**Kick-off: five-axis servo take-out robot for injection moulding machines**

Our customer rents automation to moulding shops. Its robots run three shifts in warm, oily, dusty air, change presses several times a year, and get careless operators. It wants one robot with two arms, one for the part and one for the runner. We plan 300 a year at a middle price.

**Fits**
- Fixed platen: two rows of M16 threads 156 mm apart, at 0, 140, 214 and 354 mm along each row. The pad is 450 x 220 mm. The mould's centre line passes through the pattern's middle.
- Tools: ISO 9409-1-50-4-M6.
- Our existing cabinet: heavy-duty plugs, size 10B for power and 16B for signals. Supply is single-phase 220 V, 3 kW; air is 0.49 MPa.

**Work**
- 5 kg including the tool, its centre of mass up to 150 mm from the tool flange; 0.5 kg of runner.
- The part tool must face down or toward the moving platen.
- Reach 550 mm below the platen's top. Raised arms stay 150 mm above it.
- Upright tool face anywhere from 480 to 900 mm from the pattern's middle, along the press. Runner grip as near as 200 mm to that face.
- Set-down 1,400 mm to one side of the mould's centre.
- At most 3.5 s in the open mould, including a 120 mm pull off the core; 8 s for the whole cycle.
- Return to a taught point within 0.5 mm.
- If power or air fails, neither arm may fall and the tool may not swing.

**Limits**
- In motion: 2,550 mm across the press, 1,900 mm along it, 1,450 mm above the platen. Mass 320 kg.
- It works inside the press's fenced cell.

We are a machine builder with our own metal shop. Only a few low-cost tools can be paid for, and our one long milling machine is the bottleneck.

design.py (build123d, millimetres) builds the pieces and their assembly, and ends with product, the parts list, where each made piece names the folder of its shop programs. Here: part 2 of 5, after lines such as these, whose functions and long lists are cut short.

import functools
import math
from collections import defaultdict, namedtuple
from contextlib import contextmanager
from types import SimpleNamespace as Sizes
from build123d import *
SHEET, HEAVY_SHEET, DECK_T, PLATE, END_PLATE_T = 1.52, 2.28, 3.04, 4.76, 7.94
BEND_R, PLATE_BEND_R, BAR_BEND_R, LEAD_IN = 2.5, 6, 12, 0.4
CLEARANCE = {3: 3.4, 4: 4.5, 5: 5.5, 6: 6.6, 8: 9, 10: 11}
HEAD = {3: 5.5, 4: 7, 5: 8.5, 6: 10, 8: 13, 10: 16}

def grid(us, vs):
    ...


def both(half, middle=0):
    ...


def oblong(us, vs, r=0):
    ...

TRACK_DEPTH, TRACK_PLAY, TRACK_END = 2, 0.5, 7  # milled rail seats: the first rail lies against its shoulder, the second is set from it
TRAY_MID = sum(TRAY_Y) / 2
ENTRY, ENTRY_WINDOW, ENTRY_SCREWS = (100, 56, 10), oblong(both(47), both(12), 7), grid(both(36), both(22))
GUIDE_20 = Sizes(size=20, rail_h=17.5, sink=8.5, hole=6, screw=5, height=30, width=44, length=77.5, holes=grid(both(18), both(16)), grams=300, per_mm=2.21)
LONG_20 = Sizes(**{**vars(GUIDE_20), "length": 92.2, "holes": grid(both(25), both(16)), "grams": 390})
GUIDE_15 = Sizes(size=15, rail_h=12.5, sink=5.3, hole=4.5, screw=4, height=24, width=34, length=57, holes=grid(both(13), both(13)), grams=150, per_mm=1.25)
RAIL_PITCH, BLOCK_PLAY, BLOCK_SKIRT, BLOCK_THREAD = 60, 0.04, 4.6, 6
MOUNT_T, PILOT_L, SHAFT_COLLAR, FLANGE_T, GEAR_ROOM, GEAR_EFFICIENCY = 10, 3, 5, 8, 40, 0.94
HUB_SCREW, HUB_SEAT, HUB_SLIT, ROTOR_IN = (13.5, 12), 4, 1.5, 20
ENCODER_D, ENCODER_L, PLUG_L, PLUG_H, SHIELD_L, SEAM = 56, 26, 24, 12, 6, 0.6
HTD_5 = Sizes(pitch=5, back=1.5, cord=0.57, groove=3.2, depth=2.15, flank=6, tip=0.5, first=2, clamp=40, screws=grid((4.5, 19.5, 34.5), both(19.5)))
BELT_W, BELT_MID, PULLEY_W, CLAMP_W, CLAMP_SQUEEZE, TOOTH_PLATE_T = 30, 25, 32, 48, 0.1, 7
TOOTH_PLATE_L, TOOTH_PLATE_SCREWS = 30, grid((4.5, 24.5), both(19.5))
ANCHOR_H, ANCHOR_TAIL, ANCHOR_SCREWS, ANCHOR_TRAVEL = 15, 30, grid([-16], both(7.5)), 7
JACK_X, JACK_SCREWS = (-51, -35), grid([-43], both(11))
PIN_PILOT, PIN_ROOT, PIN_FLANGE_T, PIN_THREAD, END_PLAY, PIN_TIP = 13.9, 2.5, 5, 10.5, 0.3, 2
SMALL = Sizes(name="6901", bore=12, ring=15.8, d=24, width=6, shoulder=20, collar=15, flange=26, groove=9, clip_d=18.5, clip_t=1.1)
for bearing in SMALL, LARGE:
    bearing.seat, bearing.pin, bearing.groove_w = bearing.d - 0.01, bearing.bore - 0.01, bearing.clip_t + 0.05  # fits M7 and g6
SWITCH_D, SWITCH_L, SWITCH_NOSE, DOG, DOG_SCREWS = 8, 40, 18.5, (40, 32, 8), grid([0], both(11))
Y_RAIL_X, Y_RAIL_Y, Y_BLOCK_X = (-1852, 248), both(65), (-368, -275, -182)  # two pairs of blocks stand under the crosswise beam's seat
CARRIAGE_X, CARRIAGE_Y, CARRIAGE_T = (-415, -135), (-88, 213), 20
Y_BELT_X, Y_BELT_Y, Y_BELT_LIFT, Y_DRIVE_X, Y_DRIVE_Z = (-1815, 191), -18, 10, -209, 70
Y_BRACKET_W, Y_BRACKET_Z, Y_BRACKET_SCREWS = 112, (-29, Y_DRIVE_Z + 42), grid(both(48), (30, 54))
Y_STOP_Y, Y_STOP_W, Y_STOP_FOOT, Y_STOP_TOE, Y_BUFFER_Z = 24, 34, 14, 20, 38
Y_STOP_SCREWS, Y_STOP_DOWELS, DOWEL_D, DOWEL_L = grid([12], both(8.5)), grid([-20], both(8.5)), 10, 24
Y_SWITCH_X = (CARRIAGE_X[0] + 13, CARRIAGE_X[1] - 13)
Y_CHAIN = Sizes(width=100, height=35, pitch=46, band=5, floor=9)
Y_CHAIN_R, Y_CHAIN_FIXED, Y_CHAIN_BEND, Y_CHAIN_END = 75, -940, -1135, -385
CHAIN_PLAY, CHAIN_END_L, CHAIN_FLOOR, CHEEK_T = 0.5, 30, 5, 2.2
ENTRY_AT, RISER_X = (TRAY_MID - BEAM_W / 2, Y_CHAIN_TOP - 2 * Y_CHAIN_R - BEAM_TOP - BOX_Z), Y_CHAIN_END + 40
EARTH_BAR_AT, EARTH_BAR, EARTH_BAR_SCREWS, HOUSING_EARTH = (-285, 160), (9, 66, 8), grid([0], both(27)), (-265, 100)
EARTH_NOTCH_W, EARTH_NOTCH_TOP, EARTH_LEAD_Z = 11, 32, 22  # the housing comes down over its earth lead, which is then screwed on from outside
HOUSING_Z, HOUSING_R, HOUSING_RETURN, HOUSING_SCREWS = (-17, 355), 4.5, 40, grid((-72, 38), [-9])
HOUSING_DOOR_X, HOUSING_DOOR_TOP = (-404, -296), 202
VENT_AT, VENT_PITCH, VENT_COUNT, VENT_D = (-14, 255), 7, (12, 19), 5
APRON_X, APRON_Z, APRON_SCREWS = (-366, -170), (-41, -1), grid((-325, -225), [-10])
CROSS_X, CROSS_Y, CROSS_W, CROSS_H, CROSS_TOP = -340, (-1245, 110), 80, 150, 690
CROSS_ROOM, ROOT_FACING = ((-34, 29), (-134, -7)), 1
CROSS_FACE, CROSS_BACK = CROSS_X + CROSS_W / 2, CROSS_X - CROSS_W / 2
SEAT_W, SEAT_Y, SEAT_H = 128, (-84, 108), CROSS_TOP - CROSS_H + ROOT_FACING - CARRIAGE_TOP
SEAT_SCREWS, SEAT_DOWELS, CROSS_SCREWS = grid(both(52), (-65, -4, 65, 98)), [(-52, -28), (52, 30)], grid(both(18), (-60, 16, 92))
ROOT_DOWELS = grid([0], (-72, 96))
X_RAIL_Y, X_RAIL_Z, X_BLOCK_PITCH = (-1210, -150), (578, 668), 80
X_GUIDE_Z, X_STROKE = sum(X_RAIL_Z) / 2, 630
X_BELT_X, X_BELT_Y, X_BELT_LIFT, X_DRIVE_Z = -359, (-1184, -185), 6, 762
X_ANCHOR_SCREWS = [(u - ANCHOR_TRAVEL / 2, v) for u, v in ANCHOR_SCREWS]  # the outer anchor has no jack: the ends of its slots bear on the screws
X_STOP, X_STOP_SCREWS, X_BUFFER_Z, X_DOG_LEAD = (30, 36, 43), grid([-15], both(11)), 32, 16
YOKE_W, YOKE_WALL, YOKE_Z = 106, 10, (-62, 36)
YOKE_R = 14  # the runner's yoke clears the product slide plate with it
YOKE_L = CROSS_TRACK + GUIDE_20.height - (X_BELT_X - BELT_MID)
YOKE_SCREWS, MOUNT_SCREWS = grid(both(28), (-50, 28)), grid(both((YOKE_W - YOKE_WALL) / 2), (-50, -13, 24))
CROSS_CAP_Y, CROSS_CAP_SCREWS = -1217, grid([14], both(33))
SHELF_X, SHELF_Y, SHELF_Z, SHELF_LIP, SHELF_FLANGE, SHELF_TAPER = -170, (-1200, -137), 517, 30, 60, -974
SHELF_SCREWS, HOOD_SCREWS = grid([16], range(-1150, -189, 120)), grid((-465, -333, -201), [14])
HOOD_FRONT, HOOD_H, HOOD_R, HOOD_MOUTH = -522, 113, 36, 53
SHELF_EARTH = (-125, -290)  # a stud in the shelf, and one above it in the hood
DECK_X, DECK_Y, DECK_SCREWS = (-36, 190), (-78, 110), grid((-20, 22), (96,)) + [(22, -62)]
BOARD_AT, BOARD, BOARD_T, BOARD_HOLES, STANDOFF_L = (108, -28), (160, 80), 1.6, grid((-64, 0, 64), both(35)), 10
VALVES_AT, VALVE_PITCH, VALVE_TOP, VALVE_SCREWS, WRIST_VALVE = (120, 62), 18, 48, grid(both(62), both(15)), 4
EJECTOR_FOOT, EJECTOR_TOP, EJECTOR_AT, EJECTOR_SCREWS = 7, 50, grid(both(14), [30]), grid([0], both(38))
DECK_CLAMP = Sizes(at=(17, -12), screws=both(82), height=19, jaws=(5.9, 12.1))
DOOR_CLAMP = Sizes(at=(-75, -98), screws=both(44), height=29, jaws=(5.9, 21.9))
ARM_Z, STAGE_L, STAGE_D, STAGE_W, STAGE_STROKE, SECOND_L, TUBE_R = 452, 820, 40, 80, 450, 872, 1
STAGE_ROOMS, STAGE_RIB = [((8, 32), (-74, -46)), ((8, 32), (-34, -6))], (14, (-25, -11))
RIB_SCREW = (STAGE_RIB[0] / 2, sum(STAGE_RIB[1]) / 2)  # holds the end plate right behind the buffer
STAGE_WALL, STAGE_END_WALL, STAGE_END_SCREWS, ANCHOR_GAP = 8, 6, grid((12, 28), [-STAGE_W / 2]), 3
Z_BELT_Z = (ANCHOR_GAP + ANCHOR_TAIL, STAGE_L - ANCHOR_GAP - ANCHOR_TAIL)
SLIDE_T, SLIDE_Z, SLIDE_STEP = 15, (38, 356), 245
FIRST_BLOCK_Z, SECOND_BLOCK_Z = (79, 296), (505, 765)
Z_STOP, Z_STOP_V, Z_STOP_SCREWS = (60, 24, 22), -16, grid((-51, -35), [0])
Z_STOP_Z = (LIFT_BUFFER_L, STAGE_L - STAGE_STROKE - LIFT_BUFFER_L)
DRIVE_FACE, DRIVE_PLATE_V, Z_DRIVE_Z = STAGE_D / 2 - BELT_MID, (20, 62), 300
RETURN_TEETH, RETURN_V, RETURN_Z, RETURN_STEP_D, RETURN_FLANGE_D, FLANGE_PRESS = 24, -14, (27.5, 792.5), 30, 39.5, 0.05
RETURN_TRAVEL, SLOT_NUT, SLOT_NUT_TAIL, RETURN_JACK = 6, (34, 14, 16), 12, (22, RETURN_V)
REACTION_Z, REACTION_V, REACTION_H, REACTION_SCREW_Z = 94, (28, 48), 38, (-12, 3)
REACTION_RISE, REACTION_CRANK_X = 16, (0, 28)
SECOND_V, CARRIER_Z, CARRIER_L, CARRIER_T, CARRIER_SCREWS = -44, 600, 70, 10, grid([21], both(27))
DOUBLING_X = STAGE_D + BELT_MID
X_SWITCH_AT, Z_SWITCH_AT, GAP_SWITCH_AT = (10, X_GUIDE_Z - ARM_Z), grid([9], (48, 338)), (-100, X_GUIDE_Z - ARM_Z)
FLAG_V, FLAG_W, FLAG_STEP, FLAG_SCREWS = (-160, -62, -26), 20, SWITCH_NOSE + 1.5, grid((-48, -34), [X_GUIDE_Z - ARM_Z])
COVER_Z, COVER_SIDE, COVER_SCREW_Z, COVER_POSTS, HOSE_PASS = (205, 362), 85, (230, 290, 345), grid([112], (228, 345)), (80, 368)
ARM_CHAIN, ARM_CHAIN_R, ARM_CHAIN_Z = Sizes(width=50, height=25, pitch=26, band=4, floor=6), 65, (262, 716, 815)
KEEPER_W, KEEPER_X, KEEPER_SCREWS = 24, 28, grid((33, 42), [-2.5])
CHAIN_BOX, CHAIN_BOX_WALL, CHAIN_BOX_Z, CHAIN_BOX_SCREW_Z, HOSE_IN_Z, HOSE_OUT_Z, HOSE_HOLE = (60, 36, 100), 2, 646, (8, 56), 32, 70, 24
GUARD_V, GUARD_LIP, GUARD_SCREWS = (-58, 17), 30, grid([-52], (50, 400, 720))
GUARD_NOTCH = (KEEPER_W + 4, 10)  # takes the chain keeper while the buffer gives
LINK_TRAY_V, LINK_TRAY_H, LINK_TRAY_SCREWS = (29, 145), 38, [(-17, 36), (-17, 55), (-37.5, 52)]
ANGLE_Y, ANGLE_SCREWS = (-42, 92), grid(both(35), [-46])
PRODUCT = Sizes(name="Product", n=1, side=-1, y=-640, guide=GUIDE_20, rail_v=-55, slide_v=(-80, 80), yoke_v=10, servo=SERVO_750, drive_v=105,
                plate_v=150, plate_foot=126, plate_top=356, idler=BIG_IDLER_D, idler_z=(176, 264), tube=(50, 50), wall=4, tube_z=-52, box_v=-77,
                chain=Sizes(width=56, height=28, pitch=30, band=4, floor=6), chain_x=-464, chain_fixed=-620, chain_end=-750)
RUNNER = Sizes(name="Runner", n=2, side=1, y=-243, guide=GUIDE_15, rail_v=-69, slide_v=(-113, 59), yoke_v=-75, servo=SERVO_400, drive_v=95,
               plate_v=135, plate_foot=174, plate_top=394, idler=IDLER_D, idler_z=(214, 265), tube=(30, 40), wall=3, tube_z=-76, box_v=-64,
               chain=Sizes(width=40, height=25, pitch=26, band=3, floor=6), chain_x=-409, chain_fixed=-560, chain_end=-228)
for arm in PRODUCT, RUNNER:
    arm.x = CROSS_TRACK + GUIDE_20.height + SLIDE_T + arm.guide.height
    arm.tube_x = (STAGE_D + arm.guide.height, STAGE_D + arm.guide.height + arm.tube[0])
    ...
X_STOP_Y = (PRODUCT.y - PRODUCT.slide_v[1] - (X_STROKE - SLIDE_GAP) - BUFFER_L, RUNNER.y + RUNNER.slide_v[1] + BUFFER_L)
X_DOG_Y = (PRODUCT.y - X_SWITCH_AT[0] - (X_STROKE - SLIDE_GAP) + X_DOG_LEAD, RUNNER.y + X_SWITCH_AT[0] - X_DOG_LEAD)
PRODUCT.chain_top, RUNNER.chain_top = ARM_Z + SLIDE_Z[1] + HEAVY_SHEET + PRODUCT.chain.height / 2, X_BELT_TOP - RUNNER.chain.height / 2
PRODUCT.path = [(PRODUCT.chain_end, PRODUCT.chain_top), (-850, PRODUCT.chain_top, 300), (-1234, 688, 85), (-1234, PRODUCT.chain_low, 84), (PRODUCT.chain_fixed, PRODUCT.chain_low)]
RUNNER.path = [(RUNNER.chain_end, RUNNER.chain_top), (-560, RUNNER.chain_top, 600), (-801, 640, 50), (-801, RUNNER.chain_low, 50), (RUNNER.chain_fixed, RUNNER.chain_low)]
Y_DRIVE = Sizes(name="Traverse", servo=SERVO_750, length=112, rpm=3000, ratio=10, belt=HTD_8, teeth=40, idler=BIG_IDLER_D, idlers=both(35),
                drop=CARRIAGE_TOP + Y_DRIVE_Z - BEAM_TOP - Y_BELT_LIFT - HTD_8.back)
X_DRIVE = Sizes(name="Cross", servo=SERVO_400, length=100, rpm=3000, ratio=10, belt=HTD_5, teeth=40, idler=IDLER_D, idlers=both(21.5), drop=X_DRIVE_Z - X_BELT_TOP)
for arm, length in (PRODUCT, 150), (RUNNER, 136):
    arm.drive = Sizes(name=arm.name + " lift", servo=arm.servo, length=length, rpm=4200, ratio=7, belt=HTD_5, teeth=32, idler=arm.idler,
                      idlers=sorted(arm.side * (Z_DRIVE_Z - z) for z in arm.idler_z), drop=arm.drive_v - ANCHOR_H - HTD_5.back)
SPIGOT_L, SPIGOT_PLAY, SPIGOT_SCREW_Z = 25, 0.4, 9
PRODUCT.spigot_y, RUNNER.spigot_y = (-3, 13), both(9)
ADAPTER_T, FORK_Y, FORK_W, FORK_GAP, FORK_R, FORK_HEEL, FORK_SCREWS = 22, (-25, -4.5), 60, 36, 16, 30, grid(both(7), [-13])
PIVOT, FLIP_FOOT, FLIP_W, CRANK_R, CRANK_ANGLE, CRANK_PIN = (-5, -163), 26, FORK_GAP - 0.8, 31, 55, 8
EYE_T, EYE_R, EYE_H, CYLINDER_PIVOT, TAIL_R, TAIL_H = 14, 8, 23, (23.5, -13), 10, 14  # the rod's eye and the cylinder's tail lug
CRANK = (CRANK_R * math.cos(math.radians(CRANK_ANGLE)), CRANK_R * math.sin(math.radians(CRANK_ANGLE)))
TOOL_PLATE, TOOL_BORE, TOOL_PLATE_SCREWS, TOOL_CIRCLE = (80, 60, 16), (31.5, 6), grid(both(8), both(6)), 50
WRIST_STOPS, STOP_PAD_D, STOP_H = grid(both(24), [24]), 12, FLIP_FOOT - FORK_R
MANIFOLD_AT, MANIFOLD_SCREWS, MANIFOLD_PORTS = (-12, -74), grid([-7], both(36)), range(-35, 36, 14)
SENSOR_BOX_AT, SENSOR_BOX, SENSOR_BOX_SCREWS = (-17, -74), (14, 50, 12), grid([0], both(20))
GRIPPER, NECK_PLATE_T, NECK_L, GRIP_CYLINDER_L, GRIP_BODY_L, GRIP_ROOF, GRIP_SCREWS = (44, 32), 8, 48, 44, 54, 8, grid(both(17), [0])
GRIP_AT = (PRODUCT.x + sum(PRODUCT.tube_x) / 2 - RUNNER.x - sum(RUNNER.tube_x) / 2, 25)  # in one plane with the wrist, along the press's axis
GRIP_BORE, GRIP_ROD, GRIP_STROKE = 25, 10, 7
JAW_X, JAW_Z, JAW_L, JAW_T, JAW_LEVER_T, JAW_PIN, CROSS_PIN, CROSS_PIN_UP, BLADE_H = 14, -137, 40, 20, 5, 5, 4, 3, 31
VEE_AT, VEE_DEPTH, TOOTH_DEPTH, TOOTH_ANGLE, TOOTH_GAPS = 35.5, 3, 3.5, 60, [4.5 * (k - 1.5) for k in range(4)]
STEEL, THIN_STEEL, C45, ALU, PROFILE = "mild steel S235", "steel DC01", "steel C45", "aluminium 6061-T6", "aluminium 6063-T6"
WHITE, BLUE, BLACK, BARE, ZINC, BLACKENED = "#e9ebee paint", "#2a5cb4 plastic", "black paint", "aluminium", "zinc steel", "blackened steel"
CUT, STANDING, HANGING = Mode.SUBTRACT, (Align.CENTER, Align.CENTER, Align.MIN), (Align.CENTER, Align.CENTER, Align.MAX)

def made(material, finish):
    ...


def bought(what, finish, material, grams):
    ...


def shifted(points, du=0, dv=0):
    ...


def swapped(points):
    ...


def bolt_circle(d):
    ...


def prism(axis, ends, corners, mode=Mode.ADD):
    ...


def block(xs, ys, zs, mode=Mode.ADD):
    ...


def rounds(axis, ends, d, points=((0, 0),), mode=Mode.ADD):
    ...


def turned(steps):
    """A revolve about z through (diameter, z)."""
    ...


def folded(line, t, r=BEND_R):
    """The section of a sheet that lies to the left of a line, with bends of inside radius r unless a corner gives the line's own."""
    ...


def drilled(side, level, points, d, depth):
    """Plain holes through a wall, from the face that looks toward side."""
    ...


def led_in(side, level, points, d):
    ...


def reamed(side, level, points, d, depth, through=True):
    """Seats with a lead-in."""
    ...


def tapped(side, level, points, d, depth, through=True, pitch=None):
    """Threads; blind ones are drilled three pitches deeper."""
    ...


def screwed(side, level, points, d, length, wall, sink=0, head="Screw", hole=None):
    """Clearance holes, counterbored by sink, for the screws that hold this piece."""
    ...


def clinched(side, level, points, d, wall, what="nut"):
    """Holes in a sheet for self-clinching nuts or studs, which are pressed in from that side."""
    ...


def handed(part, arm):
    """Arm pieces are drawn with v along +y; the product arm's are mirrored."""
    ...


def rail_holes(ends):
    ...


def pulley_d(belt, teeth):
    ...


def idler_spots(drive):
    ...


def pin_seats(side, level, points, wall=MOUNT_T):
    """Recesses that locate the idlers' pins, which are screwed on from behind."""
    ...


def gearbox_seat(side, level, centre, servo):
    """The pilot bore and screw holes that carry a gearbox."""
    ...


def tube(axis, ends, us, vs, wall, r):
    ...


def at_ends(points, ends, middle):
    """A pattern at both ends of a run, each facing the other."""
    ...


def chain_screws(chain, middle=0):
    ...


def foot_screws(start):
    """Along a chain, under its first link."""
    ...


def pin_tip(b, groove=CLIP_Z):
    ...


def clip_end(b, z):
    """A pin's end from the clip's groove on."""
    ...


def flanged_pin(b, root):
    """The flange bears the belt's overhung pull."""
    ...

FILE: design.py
@made("alloy steel 42CrMo4", BLACKENED)
def make_return_pin():
    """A jack screw draws its nut along the slot until the doubling belt is taut, and the screw through it clamps it there."""
    with BuildPart() as p:
        flanged_pin(SMALL, [(0, 0)])
        screwed("+Z", pin_tip(SMALL), [(0, 0)], 6, 65, pin_tip(SMALL))
    return p.part


@made(STEEL, ZINC)
def make_slot_nut():
    """The jack screw through the stage's end plate enters its long end, and bears the belt's pull."""
    length, width, height = SLOT_NUT
    with BuildPart() as p:
        block((-SLOT_NUT_TAIL, length - SLOT_NUT_TAIL), both(width / 2), (-height, 0))
        tapped("+Z", 0, [(0, 0)], 6, height)
        tapped("+X", length - SLOT_NUT_TAIL, [(0, RETURN_JACK[0] + STAGE_WALL - STAGE_D)], 6, 12, False)
    return p.part


# ======================================================================== carriage; z from the plate's top
@made(ALU, BARE)
def make_carriage_plate():
    face = Y_BELT_Y + BELT_MID
    with BuildPart() as p:
        prism("Z", (-CARRIAGE_T, 0), oblong(CARRIAGE_X, CARRIAGE_Y, 8))
        prism("Z", (-CARRIAGE_T, 0), oblong(both(67, Y_DRIVE_X), (face - 48, face + MOUNT_T + 1), 7), CUT)  # idlers
        prism("Z", (-CARRIAGE_T, 0), oblong(both(48, Y_DRIVE_X), (face, face + 20), 7), CUT)  # their screws
        prism("Z", (-CARRIAGE_T, 0), shifted(swapped(ENTRY_WINDOW), RISER_X, TRAY_MID), CUT)  # harness
        tapped("+Z", 0, shifted(swapped(ENTRY_SCREWS), RISER_X, TRAY_MID) + shifted(EARTH_BAR_SCREWS, *EARTH_BAR_AT), 4, 10, False)  # left bare under the earth bar
        screwed("+Z", 0, [h for at in grid(Y_BLOCK_X, Y_RAIL_Y) for h in shifted(LONG_20.holes, *at)], 5, 16, CARRIAGE_T, 9.5)
        drilled("+Z", 0, grid([Y_CHAIN_END - CHAIN_END_L / 2], chain_screws(Y_CHAIN, TRAY_MID)), CLEARANCE[4], CARRIAGE_T)
        tapped("+Z", 0, shifted(SEAT_SCREWS, CROSS_X), 8, CARRIAGE_T)
        tapped("+Z", 0, shifted(Y_BRACKET_SCREWS, Y_DRIVE_X, face), 6, CARRIAGE_T)
        reamed("+Z", 0, shifted(SEAT_DOWELS, CROSS_X), 7.98, CARRIAGE_T)
        tapped("+Z", 0, grid(Y_SWITCH_X, [Y_STOP_Y]), SWITCH_D, CARRIAGE_T, pitch=1)
        for side, x in zip(("-X", "+X"), CARRIAGE_X):
            tapped(side, x, HOUSING_SCREWS, 5, 10, False)
        tapped("-Y", CARRIAGE_Y[0], APRON_SCREWS, 5, 10, False)
    return p.part


@made(ALU, BARE)
def make_traverse_drive_bracket():
    with BuildPart() as p:
        prism("Y", (0, MOUNT_T), oblong(both(Y_BRACKET_W / 2), Y_BRACKET_Z, 4))
        block(both(Y_BRACKET_W / 2), (MOUNT_T, 62), (0, 15))
        gearbox_seat("-Y", 0, (0, Y_DRIVE_Z), Y_DRIVE.servo)
        pin_seats("-Y", 0, shifted(idler_spots(Y_DRIVE), 0, Y_DRIVE_Z))
        screwed("+Z", 15, Y_BRACKET_SCREWS, 6, 30, 15)
    return p.part


@made(ALU, BARE)
def make_beam_seat():
    with BuildPart() as p:
        prism("Z", (0, SEAT_H), oblong(both(SEAT_W / 2), SEAT_Y, 4))
        prism("Z", (0, SEAT_H), oblong((-SEAT_W, 12 - SEAT_W / 2), both(12, Y_STOP_Y), 10), CUT)  # room for the switch
        screwed("-Z", 0, CROSS_SCREWS, 10, 40, SEAT_H, 13)
        screwed("+Z", SEAT_H, SEAT_SCREWS, 8, 40, SEAT_H, 14)
        reamed("-Z", 0, SEAT_DOWELS, 8.03, SEAT_H)
        reamed("+Z", SEAT_H, ROOT_DOWELS, DOWEL_D + 0.03, SEAT_H)
    return p.part


@made(THIN_STEEL, WHITE)
def make_housing():
    """Front and left wall; lid and back are welded on."""
    (left, right), (front, rear), top = CARRIAGE_X, CARRIAGE_Y, HOUSING_Z[1]
    with BuildPart() as p:
        prism("Z", HOUSING_Z, folded([(right + SHEET, front), (left, front), (left, rear), (left + HOUSING_RETURN, rear)], SHEET, HOUSING_R))
        prism("Y", (front - SHEET, front), [(HOUSING_DOOR_X[0], HOUSING_Z[0]), (HOUSING_DOOR_X[0], HOUSING_DOOR_TOP, 3), (HOUSING_DOOR_X[1], HOUSING_DOOR_TOP, 3),
                                            (HOUSING_DOOR_X[1], 0), (right + SHEET, 0), (right + SHEET, HOUSING_Z[0])], CUT)
        fillet([e for e in p.edges().filter_by(Axis.Y) if e.center().X > right and e.center().Z > top - 1], HOUSING_R + SHEET)
        vents = [(at.position.X, at.position.Y) for at in GridLocations(VENT_PITCH, VENT_PITCH, *VENT_COUNT)]
        drilled("-X", left - SHEET, shifted(vents, *VENT_AT), VENT_D, SHEET)
        screwed("-X", left - SHEET, HOUSING_SCREWS, 5, 10, SHEET, head="Button screw")
    return p.part


@made(THIN_STEEL, WHITE)
def make_housing_lid():
    (left, right), top = CARRIAGE_X, HOUSING_Z[1] - SHEET
    with BuildPart() as p:
        prism("Y", CARRIAGE_Y, folded([(left, top), (right, top), (right, HOUSING_Z[0])], SHEET, HOUSING_R))
        fillet(p.edges().filter_by(Axis.Z).group_by(Axis.X)[0], HOUSING_R)
        screwed("+X", right + SHEET, HOUSING_SCREWS, 5, 10, SHEET, head="Button screw")
    return p.part


@made(THIN_STEEL, WHITE)
def make_housing_back():
    left, right, (low, top) = CARRIAGE_X[0] + HOUSING_RETURN, CARRIAGE_X[1] + SHEET, HOUSING_Z
    with BuildPart() as p:
        prism("Y", (0, SHEET), [(left, low), (right, low), (right, top, HOUSING_R + SHEET), (left, top)])
        prism("Y", (0, SHEET), oblong(both(EARTH_NOTCH_W / 2, HOUSING_EARTH[0]), (low - EARTH_NOTCH_W, EARTH_NOTCH_TOP), 5), CUT)
        clinched("-Y", 0, [HOUSING_EARTH], 5, SHEET, "stud")
    return p.part


@made(THIN_STEEL, WHITE)
def make_apron():
    with BuildPart() as p:
        prism("Y", (-SHEET, 0), oblong(APRON_X, APRON_Z, 2))
        screwed("-Y", -SHEET, APRON_SCREWS, 5, 10, SHEET, head="Button screw")
    return p.part


EJECTOR_HOLES = [h for at in EJECTOR_AT for h in shifted(EJECTOR_SCREWS, *at)]


@made(STEEL, ZINC)
def make_valve_deck():
    with BuildPart() as p:
        prism("Z", (0, DECK_T), oblong(DECK_X, DECK_Y, 6))
        screwed("+Z", DECK_T, DECK_SCREWS, 5, 10, DECK_T)
        tapped("+Z", DECK_T, shifted(BOARD_HOLES, *BOARD_AT), 3, DECK_T)
        clinched("-Z", 0, shifted(VALVE_SCREWS, *VALVES_AT), 4, DECK_T)
        drilled("+Z", DECK_T, EJECTOR_HOLES, CLEARANCE[4], DECK_T)
    return p.part


@made("FR4", "green")
def make_valve_board():
    with BuildPart() as p:
        Box(*BOARD, BOARD_T, align=STANDING)
        screwed("+Z", BOARD_T, BOARD_HOLES, 3, 6, BOARD_T)
    return p.part


# ======================================================================== crosswise beam
CROSS_SECTION, CROSS_VOID = oblong(both(CROSS_W / 2), (-CROSS_H, 0), 3), oblong(*CROSS_ROOM, 1.5)
X_TRACK_Y, ROOT_Y = (X_RAIL_Y[0] - TRACK_END, X_RAIL_Y[1] + TRACK_END), (SEAT_Y[0] - 2, CROSS_Y[1])
X_TRACKS = [(z - CROSS_TOP - GUIDE_20.size / 2 - play, z - CROSS_TOP + GUIDE_20.size / 2 + TRACK_PLAY) for z, play in zip(X_RAIL_Z, (0, TRACK_PLAY))]


@made(PROFILE, WHITE)
def make_cross_beam():
    (left, right), (floor, roof), half, middle = *CROSS_ROOM, CROSS_W / 2, X_GUIDE_Z - CROSS_TOP
    cap_screws, belt = [(CROSS_CAP_Y - u, v - CROSS_H / 2) for u, v in CROSS_CAP_SCREWS], X_BELT_X - CROSS_X
    with BuildPart() as p:
        prism("Y", CROSS_Y, CROSS_SECTION)
        prism("Y", CROSS_Y, CROSS_VOID, CUT)
        for track in X_TRACKS:
            prism("X", (half - TRACK_DEPTH, half), oblong(X_TRACK_Y, track, TRACK_END), CUT)
        block(both(half), ROOT_Y, (-CROSS_H, ROOT_FACING - CROSS_H), CUT)
        tapped("+X", half - TRACK_DEPTH, shifted(grid(rail_holes(X_RAIL_Y), X_RAIL_Z), 0, -CROSS_TOP), 5, half - TRACK_DEPTH - right)
        tapped("+X", half, at_ends(X_STOP_SCREWS, X_STOP_Y, middle), 6, half - right)
        tapped("+X", half, at_ends(DOG_SCREWS, X_DOG_Y, middle) + cap_screws, 4, half - right)
        low, high = shifted(grid([0], DOOR_CLAMP.screws), *DOOR_CLAMP.at)
        tapped("-X", -half, cap_screws + shifted(grid(DECK_CLAMP.screws, [0]), *DECK_CLAMP.at) + [high], 4, half + left)
        tapped("-X", -half, [low], 4, 8, False)
        tapped("-Z", -CROSS_H, shifted(SHELF_SCREWS, -half), 5, CROSS_H + floor)
        tapped("+Z", 0, swapped(at_ends(X_ANCHOR_SCREWS, X_BELT_Y, belt) + at_ends(JACK_SCREWS, X_BELT_Y, belt)[2:]) + DECK_SCREWS, 5, -roof)
        tapped("+Z", 0, EJECTOR_HOLES, 4, -roof)
        tapped("-Z", ROOT_FACING - CROSS_H, CROSS_SCREWS, 10, CROSS_H - ROOT_FACING + floor)
        reamed("-Z", ROOT_FACING - CROSS_H, ROOT_DOWELS, DOWEL_D - 0.02, CROSS_H - ROOT_FACING + floor)
    return p.part


@made(THIN_STEEL, WHITE)
def make_chain_shelf():
    step = CROSS_TOP - CROSS_H - SHELF_Z - HEAVY_SHEET
    with BuildPart() as p:
        prism("Y", SHELF_Y, folded([(SHELF_X, SHELF_LIP), (SHELF_X, 0), (0, 0), (0, step), (SHELF_FLANGE, step)], HEAVY_SHEET))
        prism("X", (SHELF_X, SHELF_X / 2), [(SHELF_Y[0], 6), (SHELF_TAPER, SHELF_LIP), (SHELF_Y[0], SHELF_LIP)], CUT)
        screwed("-Z", step, SHELF_SCREWS, 5, 12, HEAVY_SHEET)
        clinched("+X", SHELF_X + HEAVY_SHEET, HOOD_SCREWS, 5, HEAVY_SHEET)
        clinched("-Z", 0, [SHELF_EARTH], 5, HEAVY_SHEET, "stud")
        for arm in PRODUCT, RUNNER:
            drilled("-Z", 0, grid(chain_screws(arm.chain, arm.chain_x - CROSS_BACK), [arm.chain_fixed - CHAIN_END_L / 2]), CLEARANCE[4], HEAVY_SHEET)
    return p.part


@made(THIN_STEEL, WHITE)
def make_hood_side():
    with BuildPart() as p:
        prism("X", (-SHEET, 0), [(SHELF_Y[1], 0), (SHELF_Y[1], HOOD_H), (HOOD_FRONT, HOOD_H, HOOD_R), (HOOD_FRONT, 0)])
        screwed("-X", -SHEET, HOOD_SCREWS, 5, 6, SHEET, head="Button screw")
    return p.part


@made(THIN_STEEL, WHITE)
def make_hood_top():
    with BuildPart() as p:
        prism("X", (0, -SHELF_X - 1), folded([(SHELF_Y[1], HOOD_H), (HOOD_FRONT, HOOD_H, HOOD_R), (HOOD_FRONT, HOOD_MOUTH)], SHEET))
        clinched("+Z", HOOD_H, shifted([SHELF_EARTH], -SHELF_X), 5, SHEET, "stud")
    return p.part


@made(ALU, BARE)
def make_cross_stop():
    length, width, height = X_STOP
    with BuildPart() as p:
        block((-length, 0), both(width / 2), (0, height))
        screwed("+Z", height, X_STOP_SCREWS, 6, 45, height, 7)
        tapped("+X", 0, [(0, X_BUFFER_Z)], 6, 12, False)
    return p.part


YOKE_SECTION = [(-YOKE_W / 2, 0, 0.5), (YOKE_WALL - YOKE_W / 2, 0, 0.5), (YOKE_WALL - YOKE_W / 2, YOKE_L - YOKE_WALL, 4), (YOKE_W / 2 - YOKE_WALL, YOKE_L - YOKE_WALL, 4),
                (YOKE_W / 2 - YOKE_WALL, 0, 0.5), (YOKE_W / 2, 0, 0.5), (YOKE_W / 2, YOKE_L, YOKE_R), (-YOKE_W / 2, YOKE_L, YOKE_R)]


@made(PROFILE, BARE)
def make_cross_drive_yoke():
    """Reaches from the slide plate over the beam to the motor plate."""
    with BuildPart() as p:
        prism("Y", YOKE_Z, YOKE_SECTION)
        screwed("-Z", YOKE_L - YOKE_WALL, YOKE_SCREWS, 6, 20, YOKE_WALL)
        drilled("+Z", YOKE_L, [(0, Z_SWITCH_AT[1][1] + ARM_Z - X_DRIVE_Z)], SWITCH_D + 3, YOKE_WALL)  # for the lift's lower limit switch
        tapped("-Z", 0, MOUNT_SCREWS, 4, 12, False)
    return p.part


@made(ALU, BARE)
def make_cross_motor_plate():
    with BuildPart() as p:
        block(both(YOKE_W / 2), YOKE_Z, (-MOUNT_T, 0))
        gearbox_seat("+Z", 0, (0, 0), X_DRIVE.servo)
        pin_seats("+Z", 0, idler_spots(X_DRIVE))
        screwed("-Z", -MOUNT_T, MOUNT_SCREWS, 4, 16, MOUNT_T, 4.5)
        tapped("-Z", -MOUNT_T, ANGLE_SCREWS, 4, MOUNT_T)
    return p.part


@made(THIN_STEEL, WHITE)
def make_chain_angle():
    """The runner slide's chain hangs under it; drawn about the cross drive's shaft."""
    motor_y, middle = RUNNER.y + RUNNER.yoke_v, RUNNER.chain_x - X_BELT_X + BELT_MID
    with BuildPart() as p:
        prism("X", ANGLE_Y, folded([(-X_DRIVE.drop + 26, -MOUNT_T), (-X_DRIVE.drop, -MOUNT_T), (-X_DRIVE.drop, middle - RUNNER.chain.width / 2 - 1)], HEAVY_SHEET))
        prism("Z", (-MOUNT_T - HEAVY_SHEET, -MOUNT_T), oblong(both(29.5), (9 - X_DRIVE.drop, 0), 3), CUT)  # clears the idlers' screws
        screwed("-Z", -MOUNT_T - HEAVY_SHEET, ANGLE_SCREWS, 4, 10, HEAVY_SHEET, head="Button screw")
        clinched("+Y", HEAVY_SHEET - X_DRIVE.drop, grid(foot_screws(RUNNER.chain_end - motor_y), [middle]), 4, HEAVY_SHEET)
    return p.part


@made(THIN_STEEL, WHITE)
def make_chain_bracket():
    """Carries the product slide's chain over its motors."""
    middle = PRODUCT.chain_x - PRODUCT.x
    out = middle - PRODUCT.chain.width / 2 - BEND_R - HEAVY_SHEET
    with BuildPart() as p:
        prism("Y", LINK_TRAY_V, folded([(out, LINK_TRAY_H), (out, 0), (DRIVE_FACE, 0)], HEAVY_SHEET))
        screwed("+Z", HEAVY_SHEET, LINK_TRAY_SCREWS, 5, 10, HEAVY_SHEET, head="Button screw")
        clinched("-Z", 0, grid([middle], [PRODUCT.y - y for y in foot_screws(PRODUCT.chain_end)]), 4, HEAVY_SHEET)
        handed(p.part, PRODUCT)
    return p.part


# ======================================================================== slides and arms
def slide_plate(arm):
    """x = 0 is the face toward the arm."""
    (inner, outer), (low, top), g = arm.slide_v, SLIDE_Z, arm.guide
    step = [(outer, SLIDE_STEP, 3), (DRIVE_PLATE_V[1], SLIDE_STEP, 10), (DRIVE_PLATE_V[1], top)] if outer > DRIVE_PLATE_V[1] else [(outer, top, 3)]
    with BuildPart() as p:
        prism("X", (-SLIDE_T, 0), [(inner, low, 8), (outer, low, 8), *step, (inner, top, 8)])
        cross_blocks = [h for v, z in grid(arm.block_v, X_RAIL_Z) for h in shifted(GUIDE_20.holes, v, z - ARM_Z)]
        screwed("+X", 0, cross_blocks, 5, 12, SLIDE_T, 8.5)
        screwed("-X", -SLIDE_T, [h for z in FIRST_BLOCK_Z for h in shifted(swapped(g.holes), arm.rail_v, z)], g.screw, 12, SLIDE_T, 8.5)
        screwed("-X", -SLIDE_T, shifted(grid([0], REACTION_SCREW_Z), sum(REACTION_V) / 2, REACTION_Z), 6, 20, SLIDE_T, 6.5)
        stops = [(Z_STOP_V, z - way * u) for z, way in zip(Z_STOP_Z, (1, -1)) for u, _ in Z_STOP_SCREWS]
        tapped("+X", 0, stops + arm.plate_screws + shifted(YOKE_SCREWS, arm.yoke_v, X_DRIVE_Z - ARM_Z), 6, SLIDE_T)
        tapped("+X", 0, [X_SWITCH_AT, *Z_SWITCH_AT] + [GAP_SWITCH_AT] * (arm is RUNNER), SWITCH_D, SLIDE_T, pitch=1)
        if arm is PRODUCT:
            tapped("-X", -SLIDE_T, FLAG_SCREWS, 4, SLIDE_T)
            tapped("-Y", inner, [(-SLIDE_T / 2, X_GUIDE_Z - ARM_Z)], 6, 12, False)
            tapped("+Z", top, shifted(LINK_TRAY_SCREWS[2:], g.height), 5, 10, False)
        handed(p.part, arm)
    return p.part


@made(THIN_STEEL, ZINC)
def make_switch_flag():
    """Reaches from the product slide behind the runner slide, whose switch sees it 55 mm before the two meet."""
    (tip, step, root), back = FLAG_V, -PRODUCT.guide.height - SLIDE_T
    with BuildPart() as p:
        prism("Z", both(FLAG_W / 2, GAP_SWITCH_AT[1]), folded([(back - FLAG_STEP, tip), (back - FLAG_STEP, step), (back, step), (back, root)], HEAVY_SHEET))
        screwed("-X", back - HEAVY_SHEET, FLAG_SCREWS, 4, 10, HEAVY_SHEET, head="Button screw")
        handed(p.part, PRODUCT)
    return p.part


def drive_plate(arm):
    foot, seat = -arm.guide.height, DRIVE_FACE - MOUNT_T
    corners = [(DRIVE_PLATE_V[0], arm.plate_foot, 3), (DRIVE_PLATE_V[1], arm.plate_foot), (arm.plate_v, COVER_Z[0] + 10), (arm.plate_v, arm.plate_top), (DRIVE_PLATE_V[0], arm.plate_top, 3)]
    with BuildPart() as p:
        prism("X", (foot, DRIVE_FACE), corners)
        block((foot, seat), (DRIVE_PLATE_V[1], arm.plate_v), (arm.plate_foot, arm.plate_top), CUT)
        gearbox_seat("+X", DRIVE_FACE, (arm.drive_v, Z_DRIVE_Z), arm.servo)
        pin_seats("+X", DRIVE_FACE, grid([arm.drive_v + idler_spots(arm.drive)[0][1]], arm.idler_z), DRIVE_FACE - foot)
        tapped("+X", DRIVE_FACE, COVER_POSTS, 5, MOUNT_T)
        screwed("+X", DRIVE_FACE, arm.plate_screws, 6, 25, DRIVE_FACE - foot, DRIVE_FACE - foot - 12)
        tapped("+Y", arm.plate_v, grid([DRIVE_FACE - MOUNT_T / 2], COVER_SCREW_Z), 4, 9, False)
        if arm is PRODUCT:
            tapped("+Z", arm.plate_top, LINK_TRAY_SCREWS[:2], 5, 10, False)
        else:
            drilled("+X", DRIVE_FACE, [HOSE_PASS], HOSE_HOLE, MOUNT_T)
            for side, x in ("+X", DRIVE_FACE), ("-X", seat):
                led_in(side, x, [HOSE_PASS], HOSE_HOLE)
        handed(p.part, arm)
    return p.part


def drive_cover(arm):
    """Shields the lift pulley from two sides, open above and below, and holds the fixed end of the arm's chain."""
    line = [(DRIVE_FACE - MOUNT_T - 2, arm.plate_v), (COVER_SIDE, arm.plate_v), (COVER_SIDE, arm.flange_v), (arm.hose_x + CHAIN_BOX[0] / 2, arm.flange_v)]
    with BuildPart() as p:
        prism("Z", COVER_Z, folded(line, HEAVY_SHEET))
        screwed("+Y", arm.plate_v + HEAVY_SHEET, grid([DRIVE_FACE - MOUNT_T / 2], COVER_SCREW_Z), 4, 10, HEAVY_SHEET, head="Button screw")
        screwed("+X", COVER_SIDE + HEAVY_SHEET, COVER_POSTS, 5, 10, HEAVY_SHEET, head="Button screw", hole=6)
        drilled("-Y", arm.flange_v, grid(chain_screws(ARM_CHAIN, arm.hose_x), [ARM_CHAIN_Z[0] + CHAIN_END_L / 2]), CLEARANCE[4], HEAVY_SHEET)
        handed(p.part, arm)
    return p.part


DOUBLING_R = pulley_d(HTD_5, RETURN_TEETH) / 2
CLAMP_MID = sum(u for u, _ in TOOTH_PLATE_SCREWS) / len(TOOTH_PLATE_SCREWS)
CLAMP_SCREWS = swapped(shifted(TOOTH_PLATE_SCREWS, -CLAMP_MID))


def reaction_arm(arm):
    """Holds the outer run of the doubling belt to the slide; cranked upward, clear of the lift belt's anchor while the buffer gives."""
    (inner, outer), (near, far), pad, root = REACTION_V, both(CLAMP_W / 2, DOUBLING_X), RETURN_V + DOUBLING_R + HTD_5.back, -arm.guide.height
    low, high = both(REACTION_H / 2)
    with BuildPart() as p:
        prism("Z", (low, high + REACTION_RISE), [(root, inner), (near, inner, 10), (near, pad), (far, pad), (far, outer), (root, outer)])
        block((root, REACTION_CRANK_X[0]), (inner, outer), (high, high + REACTION_RISE), CUT)
        block((REACTION_CRANK_X[1], far), (pad, outer), (low, low + REACTION_RISE), CUT)
        tapped("-X", root, grid([(inner + outer) / 2], REACTION_SCREW_Z), 6, 14, False)
        screwed("+Y", outer, shifted(CLAMP_SCREWS, DOUBLING_X, REACTION_RISE), 4, 50, outer - pad)
        handed(p.part, arm)
    return p.part


@made(ALU, BARE)
def make_belt_carrier():
    """Holds the inner run of the doubling belt to the second stage."""
    with BuildPart() as p:
        prism("Z", (0, CARRIER_T), oblong((-CLAMP_W / 2 - 0.5, CLAMP_W / 2 + 3), both(CARRIER_L / 2), 2))
        screwed("-Z", 0, CLAMP_SCREWS, 4, 12, CARRIER_T, 5.5)
        tapped("-Z", 0, CARRIER_SCREWS, 5, CARRIER_T)
    return p.part


@made(ALU, BARE)
def make_lift_stop():
    length, width, height = Z_STOP
    with BuildPart() as p:
        block((-length, 0), both(width / 2), (0, height))
        screwed("+Z", height, Z_STOP_SCREWS, 6, 25, height, 9)
        tapped("+X", 0, [(0, height / 2)], 6, 12, False)
    return p.part


STAGE_SECTION, STAGE_VOIDS = oblong((0, STAGE_D), (-STAGE_W, 0), 1), [oblong(*room, 1.5) for room in STAGE_ROOMS]
STAGE_VOIDS[1] += oblong((STAGE_WALL, STAGE_RIB[0]), STAGE_RIB[1][::-1], 2)


def first_stage(arm):
    with BuildPart() as p:
        prism("Z", (0, STAGE_L), STAGE_SECTION)
        for void in STAGE_VOIDS:
            prism("Z", (0, STAGE_L), void, CUT)
        tapped("-X", 0, grid([arm.rail_v], rail_holes((0, STAGE_L))), arm.guide.screw, STAGE_WALL)
        tapped("+X", STAGE_D, grid([arm.tube_v], rail_holes((0, STAGE_L))), arm.guide.screw, STAGE_WALL)
        with BuildSketch(Plane.YZ.offset(STAGE_D)):
            with Locations(*grid([RETURN_V], RETURN_Z)):
                SlotCenterToCenter(RETURN_TRAVEL, CLEARANCE[6], rotation=90)
        extrude(amount=-STAGE_WALL, mode=CUT)
        tapped("+Y", 0, swapped(at_ends(ANCHOR_SCREWS, Z_BELT_Z, STAGE_D / 2)), 5, STAGE_END_WALL)
        for side, z in ("-Z", 0), ("+Z", STAGE_L):
            tapped(side, z, STAGE_END_SCREWS, 6, 14, False)
            tapped(side, z, [RIB_SCREW], 8, 19.5, False)
        handed(p.part, arm)
    return p.part


@made("structural steel S355", ZINC)
def make_stage_end_plate():
    """At head and foot: it meets the buffer, keeps the blocks on their rails and bears the jack screws of both belts."""
    corners = [(-25, -60, 3), (-12, -STAGE_W, 3), (55, -STAGE_W, 3), (55, SECOND_V, 3), (48, 16, 3), (0, 16, 3), (-25, -2, 3)]
    with BuildPart() as p:
        prism("Z", both(END_PLATE_T / 2), corners)
        drilled("+Z", END_PLATE_T / 2, STAGE_END_SCREWS + [(STAGE_D / 2, ANCHOR_H / 2), RETURN_JACK], CLEARANCE[6], END_PLATE_T)
        drilled("+Z", END_PLATE_T / 2, [RIB_SCREW], CLEARANCE[8], END_PLATE_T)
        tapped("+Z", END_PLATE_T / 2, KEEPER_SCREWS, 4, END_PLATE_T)
    return p.part

def chain_keeper(arm):
    """On the first stage's head, which travels with the crest of the standing chain: it keeps the chain from whipping."""
    far, under = arm.hose_x + ARM_CHAIN.width / 2 + BEND_R, -ARM_CHAIN.height - 2.5
    with BuildPart() as p:
        prism("Y", both(KEEPER_W / 2, arm.inner_v + ARM_CHAIN_R), folded([(KEEPER_X, 0), (far, 0), (far, under), (arm.hose_x + 10, under)], HEAVY_SHEET))
        screwed("+Z", HEAVY_SHEET, KEEPER_SCREWS, 4, 10, HEAVY_SHEET, head="Button screw")
        handed(p.part, arm)
    return p.part


def second_stage(arm):
    """About the tube's own axis, with z from the first stage's foot."""
    (depth, width), g, wall, box = arm.tube, arm.guide, arm.wall, arm.box_v - arm.tube_v
    block_screws = [h for z in SECOND_BLOCK_Z for h in shifted(swapped(g.holes), 0, z)]
    carrier_screws = shifted(CARRIER_SCREWS, DOUBLING_X - sum(arm.tube_x) / 2, CARRIER_Z)
    with BuildPart() as p:
        tube("Z", (arm.tube_z, arm.tube_z + SECOND_L), both(depth / 2), both(width / 2), wall, TUBE_R)
        drilled("+X", depth / 2, block_screws, HEAD[g.screw] + (1 if arm is PRODUCT else 0.5), wall)  # for the driver
        screwed("+X", wall - depth / 2, block_screws, g.screw, 2 * g.screw, wall, head="Washer screw" if arm is PRODUCT else "Screw")
        drilled("-Y", -width / 2, carrier_screws, HEAD[5] + 0.5, wall)  # for the driver
        screwed("-Y", width / 2 - wall, carrier_screws, 5, 12, wall)
        drilled("+X", depth / 2, [(box, CHAIN_BOX_Z + HOSE_IN_Z), (box, arm.tube_z + HOSE_OUT_Z)], HOSE_HOLE, wall)
        tapped("+X", depth / 2, shifted(grid([box], CHAIN_BOX_SCREW_Z), 0, CHAIN_BOX_Z), 3, wall)
        for side, x in zip(("-X", "+X"), both(depth / 2)):
            screwed(side, x, grid([arm.side * y for y in arm.spigot_y], [arm.tube_z + SPIGOT_SCREW_Z]), 5, 12, wall)
        if arm is PRODUCT:
            tapped("+X", depth / 2, shifted(GUARD_SCREWS, -arm.tube_v), 4, wall)
        handed(p.part, arm)
    return p.part


@made(ALU, BARE)
def make_product_slide_plate():
    return slide_plate(PRODUCT)


@made(ALU, BARE)
def make_runner_slide_plate():
    return slide_plate(RUNNER)


@made(ALU, BARE)
def make_product_drive_plate():
    return drive_plate(PRODUCT)


@made(ALU, BARE)
def make_runner_drive_plate():
    return drive_plate(RUNNER)


@made(STEEL, WHITE)
def make_product_drive_cover():
    return drive_cover(PRODUCT)


@made(STEEL, WHITE)
def make_runner_drive_cover():
    return drive_cover(RUNNER)


@made(THIN_STEEL, BLACK)
def make_product_chain_keeper():
    return chain_keeper(PRODUCT)


@made(THIN_STEEL, BLACK)
def make_runner_chain_keeper():
    return chain_keeper(RUNNER)


@made(ALU, BARE)
def make_product_reaction_arm():
    return reaction_arm(PRODUCT)


@made(ALU, BARE)
def make_runner_reaction_arm():
    return reaction_arm(RUNNER)


@made(PROFILE, BARE)
def make_product_first_stage():
    return first_stage(PRODUCT)


@made(PROFILE, BARE)
def make_runner_first_stage():
    return first_stage(RUNNER)


@made(PROFILE, BARE)
def make_product_second_stage():
    return second_stage(PRODUCT)


@made(PROFILE, BARE)
def make_runner_second_stage():
    return second_stage(RUNNER)


@made(PROFILE, WHITE)
def make_chain_box():
    """Takes the moving end of the arm's chain, and leads its hoses into the second stage."""
    length, width, height = CHAIN_BOX
    with BuildPart() as p:
        tube("Z", (0, height), (0, length), both(width / 2), CHAIN_BOX_WALL, TUBE_R)
        drilled("+X", length, grid([0], CHAIN_BOX_SCREW_Z), 7, CHAIN_BOX_WALL)  # for the driver
        screwed("+X", CHAIN_BOX_WALL, grid([0], CHAIN_BOX_SCREW_Z), 3, 5, CHAIN_BOX_WALL, head="Button screw")
        drilled("-X", 0, [(0, HOSE_IN_Z)], HOSE_HOLE + 5, CHAIN_BOX_WALL)  # round the grommet
        drilled("-Y", -width / 2, grid(chain_screws(ARM_CHAIN, length / 2), (CHAIN_END_L / 2, height - CHAIN_END_L / 2)), CLEARANCE[4], width)  # the lower pair takes a cable tie
    return p.part


@made("aluminium 5052-H32", WHITE)
def make_belt_guard():
    with BuildPart() as p:
        prism("Z", (3, STAGE_L), folded([(SHEET, GUARD_V[0]), (SHEET, GUARD_V[1]), (SHEET - GUARD_LIP, GUARD_V[1])], SHEET))
        prism("X", (0, SHEET), oblong(both(GUARD_NOTCH[0] / 2, PRODUCT.inner_v + ARM_CHAIN_R), both(GUARD_NOTCH[1], STAGE_L), 2), CUT)
        screwed("+X", SHEET, GUARD_SCREWS, 4, 6, SHEET, head="Button screw")
        handed(p.part, PRODUCT)
    return p.part


# ======================================================================== wrist
def spigot(arm):
    """The plug that sits in the second stage's tube."""
    xs, ys = (both(size / 2 - arm.wall - SPIGOT_PLAY / 2) for size in arm.tube)
    prism("Z", (0, SPIGOT_L), oblong(xs, ys, 3))
    for side, x in zip(("-X", "+X"), xs):
        if xs[1] > 15:
            tapped(side, x, grid(arm.spigot_y, [SPIGOT_SCREW_Z]), 5, 10, False)
        elif side == "-X":
            tapped(side, x, grid(arm.spigot_y, [SPIGOT_SCREW_Z]), 5, 2 * xs[1])


@made(ALU, BARE)
def make_wrist_adapter():
    with BuildPart() as p:
        prism("Z", (-ADAPTER_T, 0), oblong(both(35), (-27, 46), 3))
        spigot(PRODUCT)
        chamfer(p.edges().group_by(Axis.Z)[-1], LEAD_IN)
        screwed("+Z", SPIGOT_L, FORK_SCREWS, 6, 40, SPIGOT_L + ADAPTER_T, 18)
        prism("Z", (-ADAPTER_T, CYLINDER_PIVOT[1] + TAIL_R + 1), oblong(both(EYE_T / 2 + 0.2), both(TAIL_R + 6, CYLINDER_PIVOT[0]), 5), CUT)  # for the cylinder's tail lug
        reamed("+X", 35, [CYLINDER_PIVOT], DOWEL_D - 0.02, 70)
    return p.part


@made(ALU, "#4a4a4c paint")
def make_wrist_fork():
    """About the pivot."""
    (front, rear), top = [y - PIVOT[0] for y in FORK_Y], -ADAPTER_T - PIVOT[1]
    corners = [(front, top), (front, 46), (-FORK_R, 36, 7), (-FORK_R, -FORK_R, FORK_R), (FORK_HEEL, -FORK_R, 1), (FORK_HEEL, 2, 3),
               (5, 17, 10), (5, 34, 5), (-9, 48, 10), (rear, top)]
    with BuildPart() as p:
        prism("X", both(FORK_W / 2), corners)
        prism("Y", both(FORK_HEEL), oblong(both(FORK_GAP / 2), both(38), 7), CUT)
        reamed("+X", FORK_W / 2, [(0, 0)], SMALL.seat, FORK_W)  # bored in line; two bearings fill each cheek
        led_in("-X", -FORK_W / 2, [(0, 0)], SMALL.seat)
        tapped("+Z", top, shifted(FORK_SCREWS, 0, -PIVOT[0]), 6, 14, False)
        for side in "-Y", "-Z":
            tapped(side, -FORK_R, WRIST_STOPS, 6, 12, False)
        for side, x, screws, (y, z) in ("+X", FORK_W / 2, MANIFOLD_SCREWS, MANIFOLD_AT), ("-X", -FORK_W / 2, SENSOR_BOX_SCREWS, SENSOR_BOX_AT):
            tapped(side, x, shifted(screws, y - PIVOT[0], z - PIVOT[1]), 4, 11, False)
    return p.part


@made(ALU, "#4a4a4c paint")
def make_flip_block():
    """About the pivot, with the crank behind it."""
    def crank(along, aside, r):
        at = Vector(along, aside).rotate(Axis.Z, CRANK_ANGLE)
        return at.X, at.Y, r
    root, neck = crank(16.5, -EYE_R, 7), crank(10, EYE_R, 7)
    corners = [(-root[0], -FLIP_FOOT), (root[0], -FLIP_FOOT), root, crank(CRANK_R + EYE_R, -EYE_R, EYE_R - 0.5), crank(CRANK_R + EYE_R, EYE_R, EYE_R - 0.5), neck, (-root[0], neck[1], 10)]
    with BuildPart() as p:
        prism("X", both(FLIP_W / 2), corners)
        block(both(EYE_T / 2 + 0.2), both(40), (CRANK[1] - EYE_R - 1, 40), CUT)
        reamed("+X", FLIP_W / 2, [(0, 0)], SMALL.bore + 0.02, FLIP_W)
        reamed("+X", FLIP_W / 2, [CRANK], CRANK_PIN - 0.02, FLIP_W)
        tapped("-Z", -FLIP_FOOT, TOOL_PLATE_SCREWS, 5, 10, False)
        tapped("-Z", -FLIP_FOOT, [(0, 0)], 5, FLIP_FOOT - 5)
    return p.part


@made(ALU, BARE)
def make_tool_plate():
    with BuildPart() as p:
        prism("Z", (-TOOL_PLATE[2], 0), oblong(both(TOOL_PLATE[0] / 2), both(TOOL_PLATE[1] / 2), 3))
        reamed("-Z", -TOOL_PLATE[2], [(0, 0)], *TOOL_BORE, False)  # H7, centres the tool; the plate's own screws are sunk below its floor
        screwed("-Z", TOOL_BORE[1] - TOOL_PLATE[2], TOOL_PLATE_SCREWS, 5, 12, TOOL_PLATE[2] - TOOL_BORE[1], 5.5)
        tapped("-Z", -TOOL_PLATE[2], bolt_circle(TOOL_CIRCLE), 6, TOOL_PLATE[2])  # holes of ISO 9409-1-50-4-M6
        reamed("-Z", -TOOL_PLATE[2], [(TOOL_CIRCLE / 2, 0)], 6, TOOL_PLATE[2])
    return p.part


@made("alloy steel 42CrMo4", BLACKENED)
def make_wrist_pin():
    with BuildPart() as p:
        turned([(0, -PIN_TIP), (SMALL.collar, -PIN_TIP), (SMALL.collar, 0), (SMALL.pin, 0)] + clip_end(SMALL, FORK_W + END_PLAY))
    return p.part


@made("phosphor bronze", "bronze")
def make_rod_eye():
    """Screwed onto the piston rod; it runs on the crank's pin."""
    with BuildPart() as p:
        prism("X", both(EYE_T / 2), [(-EYE_R, EYE_H), (-EYE_R, -EYE_R, EYE_R - 0.5), (EYE_R, -EYE_R, EYE_R - 0.5), (EYE_R, EYE_H)])
        reamed("+X", EYE_T / 2, [(0, 0)], CRANK_PIN + 0.07, EYE_T)
        tapped("+Z", EYE_H, [(0, 0)], 8, 12, False)
    return p.part


# ======================================================================== runner gripper
@made(ALU, BARE)
def make_gripper_adapter():
    right = GRIP_AT[0] + GRIPPER[0] / 2 + 2
    with BuildPart() as p:
        prism("Z", (-NECK_PLATE_T, 0), [(-22, -20, 3), (22, -20, 3), (right, 6, 3), (right, 45, 3), (-22, 45, 3)])
        prism("Z", (-NECK_L, -NECK_PLATE_T), shifted(oblong(both(GRIPPER[0] / 2), both(10), 2), *GRIP_AT))
        spigot(RUNNER)
        chamfer(p.edges().group_by(Axis.Z)[-1], LEAD_IN)
        tapped("-Z", -NECK_L, shifted(GRIP_SCREWS, *GRIP_AT), 4, 10, False)
    return p.part


@made(ALU, "#b9b8a2 paint")
def make_gripper_body():
    with BuildPart() as p:
        Box(*GRIPPER, GRIP_BODY_L, align=HANGING)
        prism("X", both(GRIPPER[0] / 2), oblong(both(JAW_T / 2 + 0.2), (-2 * GRIP_BODY_L, -GRIP_ROOF)), CUT)
        drilled("+Z", 0, [(0, 0)], GRIP_ROD + 1, GRIP_ROOF)
        screwed("-Z", -GRIP_ROOF, GRIP_SCREWS, 4, 60, GRIP_ROOF)
        reamed("-Y", -GRIPPER[1] / 2, grid(both(JAW_X), [JAW_Z + NECK_L + GRIP_CYLINDER_L]), JAW_PIN - 0.02, GRIPPER[1])
    return p.part


@made(C45, BLACKENED)
def make_gripper_tongue():
    """On the piston rod; its cross pin, at the origin, works both jaws."""
    half = JAW_T / 2 - JAW_LEVER_T - 0.3
    with BuildPart() as p:
        prism("Y", both(half), [(-4.5, BLADE_H), (-4.5, -4.5, 4), (4.5, -4.5, 4), (4.5, BLADE_H)])
        reamed("-Y", -half, [(0, 0)], CROSS_PIN - 0.02, 2 * half)
        tapped("+Z", BLADE_H, [(0, 0)], 5, 10, False)
    return p.part


LEVER_ANGLE = math.degrees(math.atan2(CROSS_PIN_UP, -JAW_X))


def jaw_blank():
    """About its pivot; the slotted levers of the two jaws lie to either side of the tongue."""
    with BuildPart() as p:
        prism("Z", both(JAW_T / 2), [(6, 6, 5.5), (-6, 6, 5.5), (-6, -24, 5), (-JAW_X, JAW_L - 2 * VEE_AT), (-JAW_X, -JAW_L), (-3, -JAW_L, 2), (6, -22, 10)])
        with BuildSketch(Plane.XY.offset(-JAW_T / 2).rotated((0, 0, LEVER_ANGLE))):
            Rectangle(JAW_X + 3, 9, align=(Align.MIN, Align.CENTER))
            SlotCenterPoint((JAW_X + 4, 0), (JAW_X - 1, 0), CROSS_PIN + 0.15, mode=CUT)
        extrude(amount=JAW_LEVER_T)
        fillet([e for e in p.edges().filter_by(Axis.Z) if e.length < JAW_LEVER_T + 0.1 and e.center().X > -6.1], 2.5)
        reamed("+Z", JAW_T / 2, [(0, 0)], JAW_PIN + 0.1, JAW_T)
    return p.part


@made(C45, BLACKENED)
def make_gripper_jaw():
    """A 90 degree vee centres the sprue; grooves across it leave teeth that bite, so that it can't slide lengthwise."""
    blank, half = jaw_blank(), TOOTH_DEPTH * math.tan(math.radians(TOOTH_ANGLE / 2))
    with BuildPart() as p:
        add(blank)
        prism("Z", both(JAW_T / 2), shifted([(0, -VEE_DEPTH), (VEE_DEPTH, 0), (0, VEE_DEPTH)], -JAW_X, -VEE_AT), CUT)
        for z in TOOTH_GAPS:
            prism("Y", (-JAW_L, -JAW_L / 2), shifted([(0, -half), (TOOTH_DEPTH, 0), (0, half)], -JAW_X, z), CUT)
    return p.part


# ======================================================================== bought parts
def rail_section(g, play=0):
    half, top = g.size / 2 + play, g.rail_h + play
    side = [(half, 0), (half, 0.3 * g.rail_h + play), (half - 2.5, 0.42 * g.rail_h + play), (half - 2.5, 0.6 * g.rail_h - play), (half, 0.74 * g.rail_h - play), (half, top - 1), (half - 1, top)]
    return side + [(-u, v) for u, v in side[::-1]]


def rail(g, ends):
    length = ends[1] - ends[0]
    with BuildPart() as p:
        prism("X", (0, length), rail_section(g))
        screwed("+Z", g.rail_h, grid(rail_holes((0, length)), [0]), g.screw, 16, g.rail_h, g.sink, hole=g.hole)
    return p.part


def rail_entry(g, ends):
    return bought(f"linear guide profile rail size {g.size}, {ends[1] - ends[0]} long", "steel", "bearing steel 100Cr6", g.per_mm * (ends[1] - ends[0]))


@rail_entry(GUIDE_20, Y_RAIL_X)
def make_traverse_rail():
    return rail(GUIDE_20, Y_RAIL_X)


@rail_entry(GUIDE_20, X_RAIL_Y)
def make_cross_rail():
    return rail(GUIDE_20, X_RAIL_Y)


@rail_entry(GUIDE_20, (0, STAGE_L))
def make_product_rail():
    return rail(GUIDE_20, (0, STAGE_L))


@rail_entry(GUIDE_15, (0, STAGE_L))
def make_runner_rail():
    return rail(GUIDE_15, (0, STAGE_L))


def guide_block(g):
    with BuildPart() as p:
        block(both(g.length / 3), both(g.width / 2), (BLOCK_SKIRT, g.height))
        block(both(g.length / 2), both(g.width / 2 - 0.5), (BLOCK_SKIRT, g.height - 1))  # end caps and wipers
        prism("X", both(g.length / 2), rail_section(g, BLOCK_PLAY), CUT)
        tapped("+Z", g.height, g.holes, g.screw, BLOCK_THREAD, False)
    return p.part


@bought("linear guide block HGH20CA, size 20, with wipers", "#55585c paint", "bearing steel 100Cr6", GUIDE_20.grams)
def make_guide_block_20():
    return guide_block(GUIDE_20)


@bought("linear guide block HGH20HA, size 20, long, with wipers", "#55585c paint", "bearing steel 100Cr6", LONG_20.grams)
def make_long_guide_block_20():
    return guide_block(LONG_20)


@bought("linear guide block EGH15CA, size 15, with wipers", "#55585c paint", "bearing steel 100Cr6", GUIDE_15.grams)
def make_guide_block_15():
    return guide_block(GUIDE_15)


def plug_spots(drive):
    """Middles of a motor's power and encoder plugs, as (y, z)."""
    return (drive.servo.size / 2 + PLUG_H / 2, ENCODER_L + 16 - drive.length), (ENCODER_D / 2 + PLUG_H / 2, ENCODER_L / 2 - drive.length)


def motor(drive):
    s, half, rear = drive.servo, drive.servo.size / 2, -drive.length
    with BuildPart() as p:
        prism("Z", (rear + ENCODER_L, 0), oblong(both(half), both(half), 4))
        for z in -FLANGE_T - SHIELD_L, rear + ENCODER_L + SHIELD_L:  # seams of the end shields
            block(both(half), both(half), both(SEAM / 2, z), CUT)
            block(both(half - SEAM), both(half - SEAM), both(SEAM / 2, z))
        rounds("Z", (rear, -FLANGE_T), 0.44 * s.size, grid(both(half), both(half)), CUT)  # flutes for the screws
        turned([(0, rear), (ENCODER_D - 8, rear), (ENCODER_D, rear + 4), (ENCODER_D, rear + ENCODER_L), (0, rear + ENCODER_L)])
        for y, z in plug_spots(drive):
            prism("Y", (y - PLUG_H, y + PLUG_H / 2), oblong(both(PLUG_L / 2), both(9, z), 3))
        rounds("Z", (0, PILOT_L), s.pilot)
        rounds("Z", (rear + 10, PILOT_L), s.shaft + 0.1, mode=CUT)
        rounds("Z", (rear + ENCODER_L + ROTOR_IN - 0.2, 0.2 - ROTOR_IN), s.size / 2 + 1, mode=CUT)  # the stator's bore
        screwed("-Z", -FLANGE_T, bolt_circle(s.circle), s.screw, 16, FLANGE_T)
    return p.part


def motor_shaft(drive):
    """With the rotor's magnets; its tail turns the encoder."""
    s, rear = drive.servo, -drive.length
    with BuildPart() as p:
        rounds("Z", (rear + 11, s.shaft_l), s.shaft)
        rounds("Z", (rear + ENCODER_L + ROTOR_IN, -ROTOR_IN), s.size / 2)
    return p.part
